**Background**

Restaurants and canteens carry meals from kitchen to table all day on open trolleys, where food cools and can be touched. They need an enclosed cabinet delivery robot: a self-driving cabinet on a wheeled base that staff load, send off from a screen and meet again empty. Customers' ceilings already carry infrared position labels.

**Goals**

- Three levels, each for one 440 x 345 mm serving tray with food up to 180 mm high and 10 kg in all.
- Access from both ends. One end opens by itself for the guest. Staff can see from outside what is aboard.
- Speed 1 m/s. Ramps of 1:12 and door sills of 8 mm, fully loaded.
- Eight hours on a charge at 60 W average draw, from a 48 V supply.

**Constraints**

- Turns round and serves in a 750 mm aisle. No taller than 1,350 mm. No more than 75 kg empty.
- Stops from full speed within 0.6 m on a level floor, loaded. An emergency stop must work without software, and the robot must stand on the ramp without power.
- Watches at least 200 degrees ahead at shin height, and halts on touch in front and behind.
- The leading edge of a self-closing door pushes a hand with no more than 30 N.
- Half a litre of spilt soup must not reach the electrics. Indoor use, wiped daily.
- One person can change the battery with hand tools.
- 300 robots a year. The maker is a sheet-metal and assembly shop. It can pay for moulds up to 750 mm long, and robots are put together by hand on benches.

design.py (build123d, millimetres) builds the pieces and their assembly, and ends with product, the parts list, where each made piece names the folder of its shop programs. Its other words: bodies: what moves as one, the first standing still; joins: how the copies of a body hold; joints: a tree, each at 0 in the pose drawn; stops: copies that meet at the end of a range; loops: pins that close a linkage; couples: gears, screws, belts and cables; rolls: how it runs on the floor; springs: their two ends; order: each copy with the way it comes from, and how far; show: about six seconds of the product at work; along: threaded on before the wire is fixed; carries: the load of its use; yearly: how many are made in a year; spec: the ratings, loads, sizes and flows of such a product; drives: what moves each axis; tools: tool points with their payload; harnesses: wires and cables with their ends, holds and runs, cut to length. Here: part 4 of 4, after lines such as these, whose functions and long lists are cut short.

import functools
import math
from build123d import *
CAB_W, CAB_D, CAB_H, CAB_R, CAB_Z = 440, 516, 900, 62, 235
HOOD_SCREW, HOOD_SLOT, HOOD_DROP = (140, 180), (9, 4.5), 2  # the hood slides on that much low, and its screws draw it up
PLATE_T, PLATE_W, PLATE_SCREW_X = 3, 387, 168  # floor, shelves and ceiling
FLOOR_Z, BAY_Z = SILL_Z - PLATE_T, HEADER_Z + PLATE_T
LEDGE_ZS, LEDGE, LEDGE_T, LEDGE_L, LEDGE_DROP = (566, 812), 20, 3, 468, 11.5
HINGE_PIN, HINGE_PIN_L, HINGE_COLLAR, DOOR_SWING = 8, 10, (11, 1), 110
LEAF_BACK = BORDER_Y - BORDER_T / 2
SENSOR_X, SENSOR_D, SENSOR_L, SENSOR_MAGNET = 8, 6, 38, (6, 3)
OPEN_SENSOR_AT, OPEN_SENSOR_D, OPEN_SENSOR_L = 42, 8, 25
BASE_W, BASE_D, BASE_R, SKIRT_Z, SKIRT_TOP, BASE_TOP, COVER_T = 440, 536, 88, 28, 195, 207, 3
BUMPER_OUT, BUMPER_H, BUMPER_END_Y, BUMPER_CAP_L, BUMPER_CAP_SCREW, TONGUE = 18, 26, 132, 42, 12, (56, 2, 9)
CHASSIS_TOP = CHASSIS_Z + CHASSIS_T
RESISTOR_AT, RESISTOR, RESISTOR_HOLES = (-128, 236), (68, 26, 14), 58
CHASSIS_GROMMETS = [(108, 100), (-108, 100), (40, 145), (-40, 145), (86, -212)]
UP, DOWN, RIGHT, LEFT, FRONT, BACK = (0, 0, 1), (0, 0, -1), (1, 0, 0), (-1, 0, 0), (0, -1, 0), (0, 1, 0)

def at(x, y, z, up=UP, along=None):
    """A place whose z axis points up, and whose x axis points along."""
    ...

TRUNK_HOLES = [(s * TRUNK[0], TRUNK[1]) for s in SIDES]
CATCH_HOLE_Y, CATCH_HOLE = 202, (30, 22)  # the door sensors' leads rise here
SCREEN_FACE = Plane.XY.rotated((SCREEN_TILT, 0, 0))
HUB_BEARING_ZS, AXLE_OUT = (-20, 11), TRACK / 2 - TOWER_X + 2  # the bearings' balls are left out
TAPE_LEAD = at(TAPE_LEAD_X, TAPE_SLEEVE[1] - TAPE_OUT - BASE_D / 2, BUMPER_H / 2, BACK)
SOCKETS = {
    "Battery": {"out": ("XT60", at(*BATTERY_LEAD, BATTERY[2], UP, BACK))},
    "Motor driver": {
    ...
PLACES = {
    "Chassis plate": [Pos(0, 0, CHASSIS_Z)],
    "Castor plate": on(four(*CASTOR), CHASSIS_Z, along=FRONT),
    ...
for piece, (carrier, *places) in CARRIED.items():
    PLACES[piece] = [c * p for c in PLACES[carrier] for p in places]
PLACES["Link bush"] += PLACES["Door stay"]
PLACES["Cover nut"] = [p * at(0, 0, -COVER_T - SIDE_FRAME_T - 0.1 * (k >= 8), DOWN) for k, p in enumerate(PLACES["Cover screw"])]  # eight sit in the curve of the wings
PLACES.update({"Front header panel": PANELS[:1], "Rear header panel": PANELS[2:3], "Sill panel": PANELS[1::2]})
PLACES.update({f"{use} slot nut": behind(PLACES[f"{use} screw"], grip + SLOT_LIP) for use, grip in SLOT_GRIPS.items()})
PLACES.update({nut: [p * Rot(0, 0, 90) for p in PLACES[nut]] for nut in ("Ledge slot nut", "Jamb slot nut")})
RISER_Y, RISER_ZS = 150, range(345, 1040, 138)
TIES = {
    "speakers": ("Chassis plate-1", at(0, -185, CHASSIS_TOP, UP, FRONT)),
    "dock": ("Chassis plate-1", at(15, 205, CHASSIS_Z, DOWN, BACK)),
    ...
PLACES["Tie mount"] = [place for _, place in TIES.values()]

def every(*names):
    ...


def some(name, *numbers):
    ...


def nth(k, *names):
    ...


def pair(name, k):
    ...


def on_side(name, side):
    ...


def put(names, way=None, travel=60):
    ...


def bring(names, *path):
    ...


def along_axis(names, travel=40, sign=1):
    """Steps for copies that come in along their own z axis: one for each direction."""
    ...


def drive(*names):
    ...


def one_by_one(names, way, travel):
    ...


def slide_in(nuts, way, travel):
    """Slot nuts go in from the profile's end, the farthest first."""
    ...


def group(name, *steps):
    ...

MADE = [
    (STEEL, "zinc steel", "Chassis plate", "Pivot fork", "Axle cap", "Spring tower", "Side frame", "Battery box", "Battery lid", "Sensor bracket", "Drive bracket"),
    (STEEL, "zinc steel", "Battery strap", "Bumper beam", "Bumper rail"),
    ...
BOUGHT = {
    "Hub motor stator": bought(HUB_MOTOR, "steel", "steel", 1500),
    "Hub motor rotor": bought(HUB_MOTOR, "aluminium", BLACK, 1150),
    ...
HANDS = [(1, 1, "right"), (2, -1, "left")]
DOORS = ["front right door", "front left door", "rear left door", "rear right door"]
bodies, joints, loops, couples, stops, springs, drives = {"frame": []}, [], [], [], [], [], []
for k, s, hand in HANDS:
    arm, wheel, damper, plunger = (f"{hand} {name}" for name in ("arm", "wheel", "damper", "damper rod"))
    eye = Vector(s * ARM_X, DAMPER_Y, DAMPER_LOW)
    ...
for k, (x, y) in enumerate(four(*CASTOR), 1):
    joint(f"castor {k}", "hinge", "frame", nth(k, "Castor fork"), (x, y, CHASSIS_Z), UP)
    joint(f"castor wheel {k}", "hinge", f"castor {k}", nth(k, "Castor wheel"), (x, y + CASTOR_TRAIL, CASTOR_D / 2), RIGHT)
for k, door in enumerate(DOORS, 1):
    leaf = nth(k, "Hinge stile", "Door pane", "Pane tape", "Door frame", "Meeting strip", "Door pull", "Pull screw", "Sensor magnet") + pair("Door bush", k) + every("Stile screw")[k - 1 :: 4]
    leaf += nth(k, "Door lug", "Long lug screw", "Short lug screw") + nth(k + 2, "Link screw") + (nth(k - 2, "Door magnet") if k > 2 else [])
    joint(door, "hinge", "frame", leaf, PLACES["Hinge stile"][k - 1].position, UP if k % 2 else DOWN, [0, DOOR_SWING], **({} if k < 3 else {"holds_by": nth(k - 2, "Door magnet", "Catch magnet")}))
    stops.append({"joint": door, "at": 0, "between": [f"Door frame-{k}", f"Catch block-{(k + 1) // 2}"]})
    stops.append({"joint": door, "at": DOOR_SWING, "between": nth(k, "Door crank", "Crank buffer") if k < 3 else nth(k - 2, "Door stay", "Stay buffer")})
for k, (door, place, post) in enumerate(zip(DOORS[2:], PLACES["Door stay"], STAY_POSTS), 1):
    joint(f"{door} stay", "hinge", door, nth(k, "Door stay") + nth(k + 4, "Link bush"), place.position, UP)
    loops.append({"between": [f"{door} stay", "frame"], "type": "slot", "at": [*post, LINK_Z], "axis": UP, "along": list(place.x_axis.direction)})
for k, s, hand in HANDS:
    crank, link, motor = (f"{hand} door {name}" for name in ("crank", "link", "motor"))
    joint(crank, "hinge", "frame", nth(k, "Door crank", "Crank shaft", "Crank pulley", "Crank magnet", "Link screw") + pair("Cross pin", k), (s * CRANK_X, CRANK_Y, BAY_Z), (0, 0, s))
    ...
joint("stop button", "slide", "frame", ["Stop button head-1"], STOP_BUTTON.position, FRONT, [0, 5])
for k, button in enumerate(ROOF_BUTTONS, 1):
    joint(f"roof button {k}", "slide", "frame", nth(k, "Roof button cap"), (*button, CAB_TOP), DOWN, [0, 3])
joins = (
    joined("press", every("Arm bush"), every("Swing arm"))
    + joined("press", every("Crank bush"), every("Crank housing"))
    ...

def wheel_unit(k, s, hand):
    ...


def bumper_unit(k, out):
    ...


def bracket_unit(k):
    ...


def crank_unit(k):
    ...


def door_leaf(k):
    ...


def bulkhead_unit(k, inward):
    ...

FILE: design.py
def door_set(k, way, inward):
    upper, lower = 2 * k - 1, 2 * k
    if k == 1:
        fittings = put(["Depth camera-2"], way) + along_axis(pair("Camera screw", 2))
    else:
        fittings = drive("Stop plate", "Stop plate screw") + put(every("Stop button", "Stop button head"), way) + one_by_one(every("Stop button nut", "Stop contact"), inward, 40)
    return (
        door_leaf(upper) + door_leaf(lower)
        + group(f"header bulkhead {k}", bulkhead_unit(upper, inward), fittings)
        + group(f"door set {k}", bulkhead_unit(lower, inward), one_by_one([f"@{DOORS[upper - 1]}", f"@{DOORS[lower - 1]}", f"@header bulkhead {k}"], UP, 40))
        + put([f"@door set {k}"], way) + put(every("Bulkhead screw")[4 * k - 4 : 4 * k], way)
    )  # fmt: skip


def mounts(*hosts):
    return along_axis([f"Tie mount-{k}" for k, (host, _) in enumerate(TIES.values(), 1) if host in hosts])


def through_door(names, lift=10):
    return bring(names, (0, 0, lift), (0, CAB_D, 0))


order = sum([
    # chassis
    put(every("Chassis plate")), put(every("Chassis grommet"), UP), mounts("Chassis plate-1"),
    *[put(nth(k, "Castor plate", "Castor fork", "Castor wheel"), DOWN) for k in (1, 2, 3, 4)], drive("Castor screw"),
    drive("Fork dowel"), put(every("Pivot fork"), DOWN), put(every("Spring tower", "Post"), UP), drive("Fork screw", "Tower screw", "Post screw"), mounts("Spring tower-2"),
    *[wheel_unit(*hand) for hand in HANDS],
    along_axis(every("Pivot pin"), 55, -1), put(every("Pivot clip"), DOWN),
    *[bring(nth(k, "Damper screw"), (-85 * s, 0, 0), (0, 0, 70)) for k, s, _ in HANDS], drive("Damper washer", "Damper nut"),
    group("contacts", put(every("Contact block")), put(every("Charging strip"), BACK), drive("Strip screw")), put(["@contacts"], DOWN), drive("Contact block screw"),
    # battery and electronics
    group("lid", put(every("Battery lid")), put(every("Standoff")[:8], DOWN), mounts("Battery lid-1"),
          put(every("Power board", "Control board", "Navigation computer"), UP), put(every("Board screw")[:8] + every("Computer screw"), UP)),
    put(["@lid"], UP, 140), group("driver", put(every("Motor driver")), mounts("Motor driver-1")), put(["@driver"], UP, 140), drive("Lid screw", "Driver screw", "Brake resistor", "Resistor screw"),
    put(every("Battery box"), DOWN, 120), drive("Box screw"), put(every("Battery"), FRONT, 400),
    group("strap", put(every("Battery strap")), drive("Battery pad")), put(["@strap"], FRONT, 150), drive("Strap screw"),
    bumper_unit(1, FRONT), bumper_unit(2, BACK), drive("Beam screw"),
    group("sensors", put(every("Sensor bracket")), drive("Lidar", "Lidar screw", "Speaker", "Speaker screw"), put(["Depth camera-1"], FRONT), along_axis(pair("Camera screw", 1))),
    put(["@sensors"], UP), drive("Sensor bracket screw", "Lamp spacer", "Lamp board", "Lamp screw"),
    *[group(f"{hand} side frame", put(nth(k, "Side frame")), along_axis(on_side("Cover nut", s))) + put([f"@{hand} side frame"], UP, 140) for k, s, hand in HANDS], drive("Side frame screw"),
    group("front cover", put(every("Front cover")), put(every("Oval window", "Lamp lens"), FRONT)), put(["@front cover"], FRONT, 110),
    group("rear cover", put(every("Rear cover")), put(every("Main switch", "Charge socket"), BACK), put(every("Charge socket nut"), FRONT)), put(["@rear cover"], BACK, 110),
    along_axis(every("Cover screw")[8:]),
    group("top cover", put(every("Top cover")), drive("Hatch insert")), put(["@top cover"], UP),
    drive("Top cover screw", "Cover grommet", "Lidar seal"),
    # cabinet frame
    put(every("Deck"), UP), drive("Deck grommet", "Deck screw"),
    group("upper ring", put(some("Cross rail", 3)), put(some("Side rail", 3, 4), BACK), put(some("Cross rail", 4), BACK),
          slide_in(every("Ceiling slot nut", "Catch slot nut") + some("Bulkhead slot nut", 1, 2, 5, 6), RIGHT, CAB_W), along_axis(every("Rail screw")[4:])),
    group("cabinet frame", put(some("Cross rail", 1)), slide_in(every("Deck flange slot nut")[:3], RIGHT, CAB_W), put(some("Cross rail", 2), BACK),
          slide_in(every("Deck flange slot nut")[3:] + every("Floor slot nut") + some("Bulkhead slot nut", 3, 4, 7, 8), RIGHT, CAB_W),
          put(some("Side rail", 1, 2), UP), along_axis(every("Rail screw")[:4]), put(every("Upright"), UP), along_axis(every("Upright screw")[:4]),
          slide_in(every("Ledge slot nut", "Jamb slot nut"), UP, CAB_H), put(["@upper ring"], UP), along_axis(every("Upright screw")[4:])),
    put(["@cabinet frame"], UP), drive("Deck flange screw"),
    # lining
    *[bring(nth(k, "Liner"), (-24 * s, 0, 0), (0, CAB_D, 0)) for k, s, _ in HANDS], drive("Side window"),
    *[group(f"ledge {k}", put(nth(k, "Ledge")), put(some("Ledge nut", n, n + 2), DOWN)) + put([f"@ledge {k}"], BACK, CAB_D) for k, n in enumerate((1, 2, 5, 6), 1)], drive("Ledge screw"),
    # ceiling with the door drives and boards: for service this tray is let down on the slack of its leads, unplugged and drawn out through the doors
    group("ceiling", put(every("Ceiling plate")), put(every("Standoff")[8:], DOWN), drive("Ceiling nut", "Crank housing", "Crank bush", "Housing screw"),
          *[put(nth(k, "Crank buffer", "Buffer core"), DOWN) for k in (1, 2)], drive("Buffer screw"),
          *[put(nth(k, "Stay buffer", "Stay buffer core"), DOWN) for k in (1, 2)], drive("Stay sleeve"),
          *[group(f"stay {k}", put(nth(k, "Door stay")), put(nth(k + 4, "Link bush"), UP)) + put([f"@stay {k}"], DOWN) for k in (1, 2)], drive("Stay washer", "Stay screw"),
          drive("Open sensor"), along_axis(every("Open sensor nut"), sign=-1),
          crank_unit(1), crank_unit(2), put(every("Door crank"), DOWN), put(every("Crank magnet"), DOWN), along_axis(some("Cross pin", 1, 3)),
          *[group(f"link {k}", put(nth(k, "Door link")), put(pair("Link bush", k), UP)) + put([f"@link {k}"], DOWN) for k in (1, 2)], put(pair("Link screw", 1), DOWN),
          *[bracket_unit(k) for k in (1, 2, 3)], drive("Bracket screw"), [{"put": every("Door belt"), "in_place": "wound"}],  # the endless belts are stretched on
          put(every("Head board", "Screen computer"), UP), put(every("Board screw")[8:] + every("Screen computer screw"), UP)),
    through_door(["@ceiling"], -90), drive("Ceiling screw"),
    *[group(f"catch {k}", put(nth(k, "Catch block")), along_axis(magnets + pair("Door sensor", k), sign=-1)) + put([f"@catch {k}"], DOWN) for k, magnets in ((1, []), (2, every("Catch magnet")))],
    drive("Catch screw"),
    mounts("Deck-1", "Liner-1", "Liner-2", "Door motor-1", "Door motor-2", "Label camera-1"), mounts("Ceiling plate-1"),
    # hatch: it stays off until the trunk and the network cable are plugged and tied in the base, then slides in through the lidar's gap
    *[bring(every(name), (0, 0, 5), (BASE_W, 0, 0)) for name in ("Hatch seal", "Hatch")], drive("Hatch screw"),
    # hood
    group("hood", put(every("Hood")), drive("Hood nut"), put(every("Roof window"), DOWN), *[put(nth(k, "Roof button", "Roof button cap"), UP) for k in (1, 2)],
          put(every("Roof button nut"), DOWN), put(every("Screen housing"), UP), drive("Screen screw")),

    bring(["@hood"], (0, 0, -HOOD_DROP), (0, CAB_D + 40, 0)), through_door(every("Hood screw"), 150), drive("Window rim", "Rim screw"),
    group("display", put(every("Screen bezel")), along_axis(every("Display glass", "Display panel"))), put(["@display"], tuple(SCREEN_FACE.z_dir)), drive("Display screw"),
    put(pair("Jamb", 1), FRONT), put(pair("Jamb", 2), BACK), drive("Jamb screw"),
    # load levels and doors
    through_door(every("Floor plate")), drive("Floor screw"), through_door(every("Floor mat")),
    *[through_door(nth(k, "Shelf")) + put(every("Shelf screw")[4 * k - 4 : 4 * k], UP) + through_door(nth(k, "Shelf mat")) for k in (1, 2)],
    through_door(every("Tray")), through_door(every("Dish"), 30),
    door_set(1, FRONT, BACK), put(pair("Link screw", 2), DOWN), door_set(2, BACK, FRONT), put(pair("Link screw", 3), DOWN),  # the stays are screwed on with their leaves swung open
    drive("End cap", "Sill panel", "Front header panel", "Rear header panel", "Panel screw", "Sill corner screw"),
    # side covers
    *[group(f"{hand} cover", put(nth(k, "Side cover")), along_axis(pair("Bumper cap", k)), along_axis(pair("Bumper cap screw", k))) + put([f"@{hand} cover"], (s, 0, 0)) for k, s, hand in HANDS],
    along_axis(every("Cover screw")[:8]),
], [])  # fmt: skip


# ---------------------------------------------------------------- wiring
# Rails
#   BAT, +48V  battery, through the 10 A fuse and the main switch: 48 V, 7.5 A
#   DRIVE      +48V through the 80 V switch Q1, after a precharge, to the motor driver: 48 V, 6.5 A; the control board reads it back.
#              Braking charges the pack; what a full pack refuses goes into the brake resistor (Brake resistor)
#   CHARGE     dock strips or charge socket, a diode each and a 5 A fuse: 54.6 V, 3 A
#   +12V_A     converter U1 of the power board, 5 A: +12V_PC (2 A fuse, navigation computer), +12V (0.5 A, control board, lamps), +12V_STOP (1.5 A)
#   +12V_CAB   converter U2 of the power board, 5 A, by a 3 A fuse and the trunk: head board, door motors, screen computer
#   GND        battery minus; chassis (Charge socket) and hood (Trunk) each have a bonding wire to it
#   +3V3       a regulator on the control board and one on the head board, 0.1 A each; USB devices take 5 V from their computer
# What drives or reads what, and by which harness
#   hub motors with Hall sensors and encoders: motor driver (Right wheel, Left wheel), on CAN from the control board (Driver bus)
#   wheel brakes, 0.5 A each: LOOP and Q5 of the power board (Right wheel, Left wheel); they close whenever they have no current
#   door motors with encoders and open sensors: bridges U4 and U5 of the head board (Right door motor, Left door motor)
#   door sensors and roof buttons: inputs of the head board (Front sensors, Rear sensors, Front button, Rear button)
#   lidar, base camera and speakers: navigation computer; header camera, label camera and display: screen computer; Network joins the two
#   bumpers: an input of the control board each (Front bumper, Front loom; Rear bumper, Control); it stops, and may back off from the side that was hit
#   stop button: passes +12V_STOP on as LOOP (Trunk, Stop), which alone feeds the brakes, the drive switch, the driver's enable and the door bridges' switch

COLOURS = ("brown", "orange", "yellow", "green", "blue", "violet", "grey", "white", "pink")
BASE_OPEN, CABINET_OPEN = every("Cover screw")[-1], every("Tie mount")[-1]
USB = {"kind": "USB cable", "d": 3.5, "amps": 0.5}
BY_COLOUR = {"keyed": "a coloured sleeve at the plug"}


def numbers(vector):
    return [round(v, 3) + 0 for v in vector]


def terminal(piece, k, by, place, **more):
    spot = PLACES[piece][k - 1] * place
    return {"on": f"{piece}-{k}", "by": by, "at": numbers(spot.position), "out": numbers(spot.z_axis.direction), "row": numbers(spot.x_axis.direction), **more}


def socket(unit, name="out", k=1, **more):
    return terminal(unit, k, *SOCKETS[unit][name], **more)


def header(board, ref, **more):
    return {"board": f"{board} board-1", "ref": ref, **more}


def inline(out, mate):
    """Half of the plug pair that frees the front bumper."""
    return {"on": "Chassis plate-1", "by": "JST SM 2", "at": [68, -184, CHASSIS_TOP + 6], "out": out, "row": RIGHT, "mates": mate}


def wires(a, b, nets, size, amps, pins=None):
    """One wire a net, in the order of a's pins; - leaves a pin free. pins: those at b, where they differ."""
    used = [(k, net) for k, net in enumerate(nets.split(), 1) if net != "-"]
    colours = ["black" if net == "GND" else "red" if net[0] == "+" or net in ("BAT", "DRIVE", "DOCK", "PLUG") else COLOURS[k - 1] for k, net in used]
    return [[net, f"{a}.{k}", f"{b}.{pins[n] if pins else k}", f"{size} {colours[n]}", amps] for n, (k, net) in enumerate(used)]


def harness(name, after, ends, runs, cores, cover=None, forks=None):
    """cores: a list of wires, or a ready-made cable from the first end to the second."""
    holds = dict(forks or {})
    for k, (tie, (_, place)) in enumerate(TIES.items(), 1):
        if any(tie in run for run in runs):
            holds[tie] = {"tie": f"Tie mount-{k}", "at": numbers((place * Pos(0, 0, 7.8)).position), "along": numbers(place.x_axis.direction)}
    inside = {"wires": cores} if isinstance(cores, list) else {"cables": [{**cores, **dict(zip(("from", "to"), ends))}]}
    return {"name": name, "after": after, "ends": ends, "holds": holds, "runs": [{"via": runs[0], "cover": cover} if cover else runs[0], *runs[1:]], **inside}


def through(x, y, *zs):
    return [[x, y, z] for z in zs]


def riser(k, s):
    """From under the top cover, along the deck's flange and up the back of the liner."""
    up = [word for level in "bcdef" for word in (RISER_ZS.step + 2, f"riser {k}{level}")]
    return [*through(*TRUNK_HOLES[k - 1], 200, 255), [s * 112, 194, 277], f"deck {k}", 150, [s * 185, 188, 278], [s * 205, 158, 305], f"riser {k}a", *up]


def door_sensors(name, doors, spine, tail):
    ends, runs, cores = {}, [spine], []
    for k in doors:
        well = (PLACES["Door sensor"][k - 1] * Pos(0, 0, LEAF_BACK - CATCH_HOLE_Y)).position
        ends.update({f"plug {k}": header("Head", f"J{k + 3}", fitted_in_place=True, **BY_COLOUR), f"sensor {k}": terminal("Door sensor", k, "lead", at(0, 0, SENSOR_L), pitch=1)})
        runs += [[f"sensor {k}", 65, numbers((well.X, well.Y, BAY_Z)), spine[0]], [spine[-1], tail, f"plug {k}"]]
        cores += wires(f"plug {k}", f"sensor {k}", f"+3V3 DOOR{k} GND", "AWG28", 0.01)
    return harness(name, CABINET_OPEN, ends, runs, cores, "braid")


harnesses = [
    harness("Battery", BASE_OPEN, {"board": header("Power", "J1"), "pack": socket("Battery")}, [["board", 105, [-58, 26, 165], "pack"]], wires("board", "pack", "GND BAT", "AWG16 silicone", 7.5)),
    harness("Main switch", BASE_OPEN, {"board": header("Power", "J2"), "switch": terminal("Main switch", 1, "spade 4.8", at(0, 0, -20, DOWN), pitch=10)},
            [["board", 115, [-55, 120, 162], "main", 65, "switch"]], wires("board", "switch", "FUSED +48V", "AWG16 silicone", 7.5)),
    harness("Drive supply", BASE_OPEN, {"board": header("Power", "J5"), "driver": socket("Motor driver", "supply")}, [["board", 90, [-25, 145, 170], "driver"]],
            wires("board", "driver", "GND DRIVE", "AWG16 silicone", 6.5)),
    harness("Charge socket", BASE_OPEN, {"board": header("Power", "J4"), "socket": terminal("Charge socket", 1, "solder", at(0, 0, -11, DOWN), pitch=6),
                                         "chassis": terminal("Driver screw", 3, "ring M4", at(0, 0, 0, FRONT, UP))},
            [["board", 105, [30, 140, 160], "charge", 70, "socket"], ["board", 150, [50, 135, 150], [72, 165, 122], [71, 200, 113], "chassis"]],
            wires("board", "socket", "PLUG - - GND", "AWG20 silicone", 3, (1, 2)) + wires("board", "chassis", "- - GND", "AWG20 silicone", 0.1, (1,))),
    harness("Dock", BASE_OPEN, {"board": header("Power", "J3"), "plus": terminal("Strip screw", 3, "ring M4", at(0, 0, 0, LEFT, UP)), "minus": terminal("Strip screw", 1, "ring M4", at(0, 0, 0, LEFT, UP))},
            [["board", 180, [24, 134, 150], *through(*CHASSIS_GROMMETS[2], 120, 92), [32, 168, 78], "dock"], ["dock", 70, [-4, 243, 83], "plus"], ["dock", 75, [-4, 243, 69], "minus"]],
            wires("board", "plus", "DOCK", "AWG20 silicone", 3) + wires("board", "minus", "- - GND", "AWG20 silicone", 3, (1,))),
    harness("Control", BASE_OPEN, {"power": header("Power", "J7"), "control": header("Control", "J1")}, [["power", 70, [-13, 36, 150], "control"]],
            wires("power", "control", "+12V GND CANH CANL LOOP CHARGING RUN DRIVE_SENSE REAR_EDGE", "AWG24", 0.3)),
    harness("Driver bus", BASE_OPEN, {"board": header("Control", "J2"), "driver": socket("Motor driver", "bus")}, [["board", 125, [45, 22, 152], [80, 40, 128], "bus", 135, [84, 118, 140], [68, 152, 160], "driver"]],
            wires("board", "driver", "CANH CANL GND RUN", "AWG24", 0.05), "twisted"),
    harness("Computer supply", BASE_OPEN, {"board": header("Power", "J6"), "computer": socket("Navigation computer", "supply")}, [["board", 110, [30, 38, 143], [42, 0, 136], "computer"]],
            wires("board", "computer", "+12V_PC GND", "AWG22", 1.5)),
    harness("Serial line", BASE_OPEN, {"board": header("Control", "J3", **BY_COLOUR), "computer": socket("Navigation computer", "serial")}, [["board", 55, [6, -17, 146], "computer"]],
            wires("board", "computer", "TX>RX RX>TX GND", "AWG26", 0.01)),
    harness("Brake resistor", BASE_OPEN, {"driver": socket("Motor driver", "resistor"), "resistor": terminal("Brake resistor", 1, "lead", at(-12, 0, RESISTOR[2], UP, BACK), pitch=4)},
            [["driver", 90, [-120, 238, 142], "resistor"]], wires("driver", "resistor", "DRIVE CHOPPER", "AWG20 silicone", 1)),
    harness("Front loom", BASE_OPEN, {"control": header("Control", "J4", **BY_COLOUR), "lamp": {"board": "Lamp board-1", "ref": "J1"}, "plug": inline(BACK, "Front bumper.plug")},
            [["lid 1", 95, "lamp 1"], ["control", 85, [55, -22, 130], "lid 1"], ["lamp 1", 125, [120, -205, 120], "lamp"], ["lamp 1", 24, "plug"]],
            wires("control", "lamp", "+12V LAMP_R>LAMP", "AWG24", 0.04) + wires("control", "plug", "- - FRONT_EDGE GND", "AWG24", 0.01, (1, 2)), "braid"),
    harness("Front bumper", BASE_OPEN, {"plug": inline(FRONT, "Front loom.plug"), "tape": terminal("Tape switch", 1, "lead", TAPE_LEAD, pitch=1.6)},
            [["plug", 135, [76, -208, 122], *through(*CHASSIS_GROMMETS[4], 108, 92), [64, -230, 55], "tape"]], wires("plug", "tape", "FRONT_EDGE GND", "AWG24", 0.01)),
    harness("Left lamp", BASE_OPEN, {"control": header("Control", "J5", **BY_COLOUR), "lamp": {"board": "Lamp board-2", "ref": "J1"}},
            [["control", 100, [-50, -24, 136], "lid 2", 95, "lamp 2", 125, [-120, -205, 120], "lamp"]], wires("control", "lamp", "+12V LAMP_L>LAMP", "AWG24", 0.04)),
    harness("Rear bumper", BASE_OPEN, {"power": header("Power", "J10", **BY_COLOUR), "tape": terminal("Tape switch", 2, "lead", TAPE_LEAD, pitch=1.6)},
            [["power", 140, [-48, 133, 140], *through(*CHASSIS_GROMMETS[3], 115, 95), [-44, 162, 85], "rear tape", 98, [-58, 234, 52], "tape"]], wires("power", "tape", "REAR_EDGE GND", "AWG24", 0.01)),
    harness("Lidar", BASE_OPEN, {"lidar": terminal("Lidar", 1, "lead", at(29, 0, 10, RIGHT)), "computer": socket("Navigation computer", "lidar")},
            [["lidar", 125, [58, -205, 165], [42, -188, 134], "computer"]], USB),
    harness("Base camera", BASE_OPEN, {"camera": socket("Depth camera"), "computer": socket("Navigation computer", "camera")}, [["camera", 90, [-16, -190, 146], "computer"]], USB),
    harness("Speakers", BASE_OPEN, {"computer": socket("Navigation computer", "speakers"), **{hand: terminal("Speaker", k, "solder", at(0, 0, 0, DOWN), pitch=3) for k, _, hand in HANDS}},
            [["computer", 60, "speakers"], ["speakers", 70, "right"], ["speakers", 70, "left"]],
            wires("computer", "right", "RIGHT_P RIGHT_N", "AWG26", 0.8) + wires("computer", "left", "- - LEFT_P LEFT_N", "AWG26", 0.8, (1, 2))),
    *[harness(f"{hand.title()} wheel", BASE_OPEN,
              {"motor": terminal("Hub motor stator", k, "lead", at(0, 0, -AXLE_OUT, DOWN), pitch=0.5), "phases": socket("Motor driver", f"phases {k}"), "encoder": socket("Motor driver", f"encoder {k}"),
               "brake": header("Power", f"J{k + 10}", **BY_COLOUR)},
              [["motor", 240, [s * 105, 25, 80], [s * 104, 72, 70], *through(*CHASSIS_GROMMETS[k - 1], 96, 110), [s * 124, 116, 132], f"motor {k}", 58, "fork"], ["fork", 42, "phases"], ["fork", 55, "encoder"],
               [f"motor {k}", 135, [s * 120, 128, 126], [s * 80, 124, 142], "brake"]],
              wires("phases", "motor", f"U{k} V{k} W{k}", "AWG18 silicone", 5) + wires("encoder", "motor", f"+5V GND HALL_U{k} HALL_V{k} HALL_W{k} A{k} B{k}", "AWG28 silicone", 0.05, range(4, 11))
              + wires("brake", "motor", "LOOP BRAKE", "AWG24 silicone", 0.5, (11, 12)),
              "braid", {"fork": {"at": [s * 112, 203, 123], "along": [-s, 0, 0]}}) for k, s, hand in HANDS],
    harness("Trunk", CABINET_OPEN, {"power": header("Power", "J8"), "head": header("Head", "J1"), "hood": terminal("Hood screw", 3, "ring M4", at(0, 0, 0, RIGHT, UP), after="Hood screw-3")},
            [["power", 265, [76, 140, 162], *riser(1, 1), 235, [204, RISER_Y, 1076], [178, 128, 1090], [176, 60, 1090], [152, 55, 1106], "head"], ["deck 1", 85, [165, 196, 262], "hood"]],
            wires("power", "head", "+12V_CAB GND", "AWG22", 2.2) + wires("power", "head", "- - CANH CANL", "AWG24", 0.1) + wires("power", "head", "- - - - +12V_STOP LOOP", "AWG22", 1)
            + wires("power", "hood", "- - - - - - GND", "AWG22", 0.1, (1,)), "twisted"),
    harness("Network", CABINET_OPEN, {"base": socket("Navigation computer", "network"), "head": socket("Screen computer", "network")},
            [["base", 85, [-108, -72, 126], "network", 88, "tower", 295, [-120, 135, 158], *riser(2, -1), 250, [-205, RISER_Y, 1080], [-175, 150, 1112], [-110, 165, 1108], [-105, 195, 1080], "head"]],
            {"kind": "Cat6 slim patch cable", "d": 3.8, "amps": 0.1}),
    *[harness(f"{hand.title()} door motor", CABINET_OPEN,
              {"board": header("Head", f"J{k + 1}", **BY_COLOUR), "motor": socket("Door motor", k=k), "sensor": terminal("Open sensor", k, "lead", at(0, 0, OPEN_SENSOR_L), pitch=1)},
              [["board", *way, "fork"], ["fork", 40, "motor"], ["fork", 140, [s * 84, -60, 1100], f"open {k}", 90, [s * 104, -198, 1098], "sensor"]],
              wires("board", "motor", f"MOTOR_A{k - 1} MOTOR_B{k - 1}", "AWG24", 0.95) + wires("board", "motor", f"- - +3V3 GND ENC_A{k - 1} ENC_B{k - 1}", "AWG26", 0.02)
              + wires("board", "sensor", f"- - +3V3 GND - - WIDE{k - 1}", "AWG28", 0.01, (1, 3, 2)), "twisted", {"fork": {"at": [s * 62, -24, 1098], "along": along}})
      for (k, s, hand), along, way in zip(HANDS, (FRONT, LEFT), ([95, [88, 15, 1100]], [115, [52, 5, 1094], "door", 62]))],
    door_sensors("Front sensors", (1, 2), ["front catch", 160, [20, -75, 1061], "sensors"], 90),
    door_sensors("Rear sensors", (3, 4), ["rear catch", 60, "sensors rear"], 65),
    harness("Stop", CABINET_OPEN, {"board": header("Head", "J8"), "contact": terminal("Stop contact", 1, "ferrule", at(0, 0, -47, DOWN), pitch=26, after="Bulkhead screw-5")},
            [["board", 100, [136, 130, 1088], "stop", 190, [80, 150, 1100], [50, 125, 1108], [22, 158, 1094], "contact"]], wires("board", "contact", "+12V_STOP LOOP", "AWG22", 1)),
    *[harness(name, CABINET_OPEN, {"board": header("Head", f"J{k + 8}", **BY_COLOUR), "switch": terminal("Roof button", k, "spade 2.8", at(0, 0, -30, DOWN), pitch=8, after="Hood screw-1")},
              [["board", *way, "switch"]], wires("board", "switch", f"BUTTON{k} GND", "AWG24", 0.01))
      for k, name, way in ((1, "Front button", [150, [148, 5, 1085], "button", 200, [186, -130, 1090], [190, -190, 1090], [160, -208, 1078]]), (2, "Rear button", [175, [45, 100, 1105], [-12, 95, 1090], [-14, 130, 1068]]))],
    harness("Screen supply", CABINET_OPEN, {"board": header("Head", "J11", **BY_COLOUR), "computer": socket("Screen computer", "supply")}, [["board", 130, [30, 76, 1088], "computer"]],
            wires("board", "computer", "+12V_CAB GND TX>RX RX>TX", "AWG24", 1)),
    harness("Label camera", CABINET_OPEN, {"computer": socket("Screen computer", "label camera"), "camera": terminal("Label camera", 1, "lead", at(-20, 10, 11, LEFT), pitch=1)},
            [["computer", 70, [-42, 40, 1080], "camera"]], wires("computer", "camera", "+5V USB_N USB_P GND", "AWG28", 0.3), "twisted"),
    harness("Header camera", CABINET_OPEN, {"eye": socket("Depth camera", k=2, after="Bulkhead screw-1"), "computer": socket("Screen computer", "camera")},
            [["eye", 135, [4, -195, 1092], [8, -172, 1112], [-22, -184, 1112], "eye tie", 135, [-22, -80, 1070], "camera tie", 85, [-86, -34, 1063], "computer"]], USB),
    harness("Display", CABINET_OPEN, {"panel": socket("Display panel"), "computer": socket("Screen computer", "display")},
            [["panel", 215, [0, -197, 1134], [40, -210, 1112], [30, -190, 1104], "display tie", 260, [-10, -70, 1114], [-100, -55, 1095], "display", 41, "computer"]], {"kind": "LVDS display cable with touch and backlight cores", "d": 4.5, "amps": 0.5}),
]  # fmt: skip

product = {
    "name": "Enclosed cabinet delivery robot",
    "yearly": 300,
    "pieces": {**{name: {"folder": name.lower().replace(" ", "_"), "material": material, "finish": finish} for material, finish, *names in MADE for name in names}, **BOUGHT},
    "bodies": bodies,
    "joins": joins,
    "joints": joints,
    "stops": stops,
    "loops": loops,
    "couples": couples,
    "springs": springs,
    "drives": drives,
    "rolls": {"along": FRONT, "wheels": [[f"{hand} wheel", f"Tyre-{k}"] for k, _, hand in HANDS] + [[f"castor wheel {k}", f"Castor wheel-{k}"] for k in (1, 2, 3, 4)]},
    "tools": [{"on": level, "at": [0, 0, z + PLATE_T], "payload_kg": 10} for level, z in zip(every("Floor plate", "Shelf"), (FLOOR_Z, *LEDGE_ZS))],
    "carries": [{"on": [level], "newtons": 100} for level in every("Floor plate", "Shelf")],
    "harnesses": harnesses,
    "order": order,
    "show": [
        {"move": {"roll": 500}, "seconds": 1},
        {"move": {**dict.fromkeys(DOORS[:2], DOOR_SWING), **dict.fromkeys(DOORS[2:], 90)}, "seconds": 2.2},
        {"move": {"roof button 1": 3}, "seconds": 0.3},
        {"move": dict.fromkeys(DOORS + ["roof button 1"], 0), "seconds": 2.2},
        {"move": {"roll": 400, **{f"castor {k}": 180 * (-1) ** k for k in (1, 2, 3, 4)}}, "seconds": 0.4},
        {"move": {"roll": 0}, "seconds": 0.8},
    ],
    "spec": {"size": [BASE_W + 2 * BUMPER_OUT, BASE_D + 2 * BUMPER_OUT, 1214], "grams": 60000, "volts": 48, "watts": 60, "run_hours": 8},
}
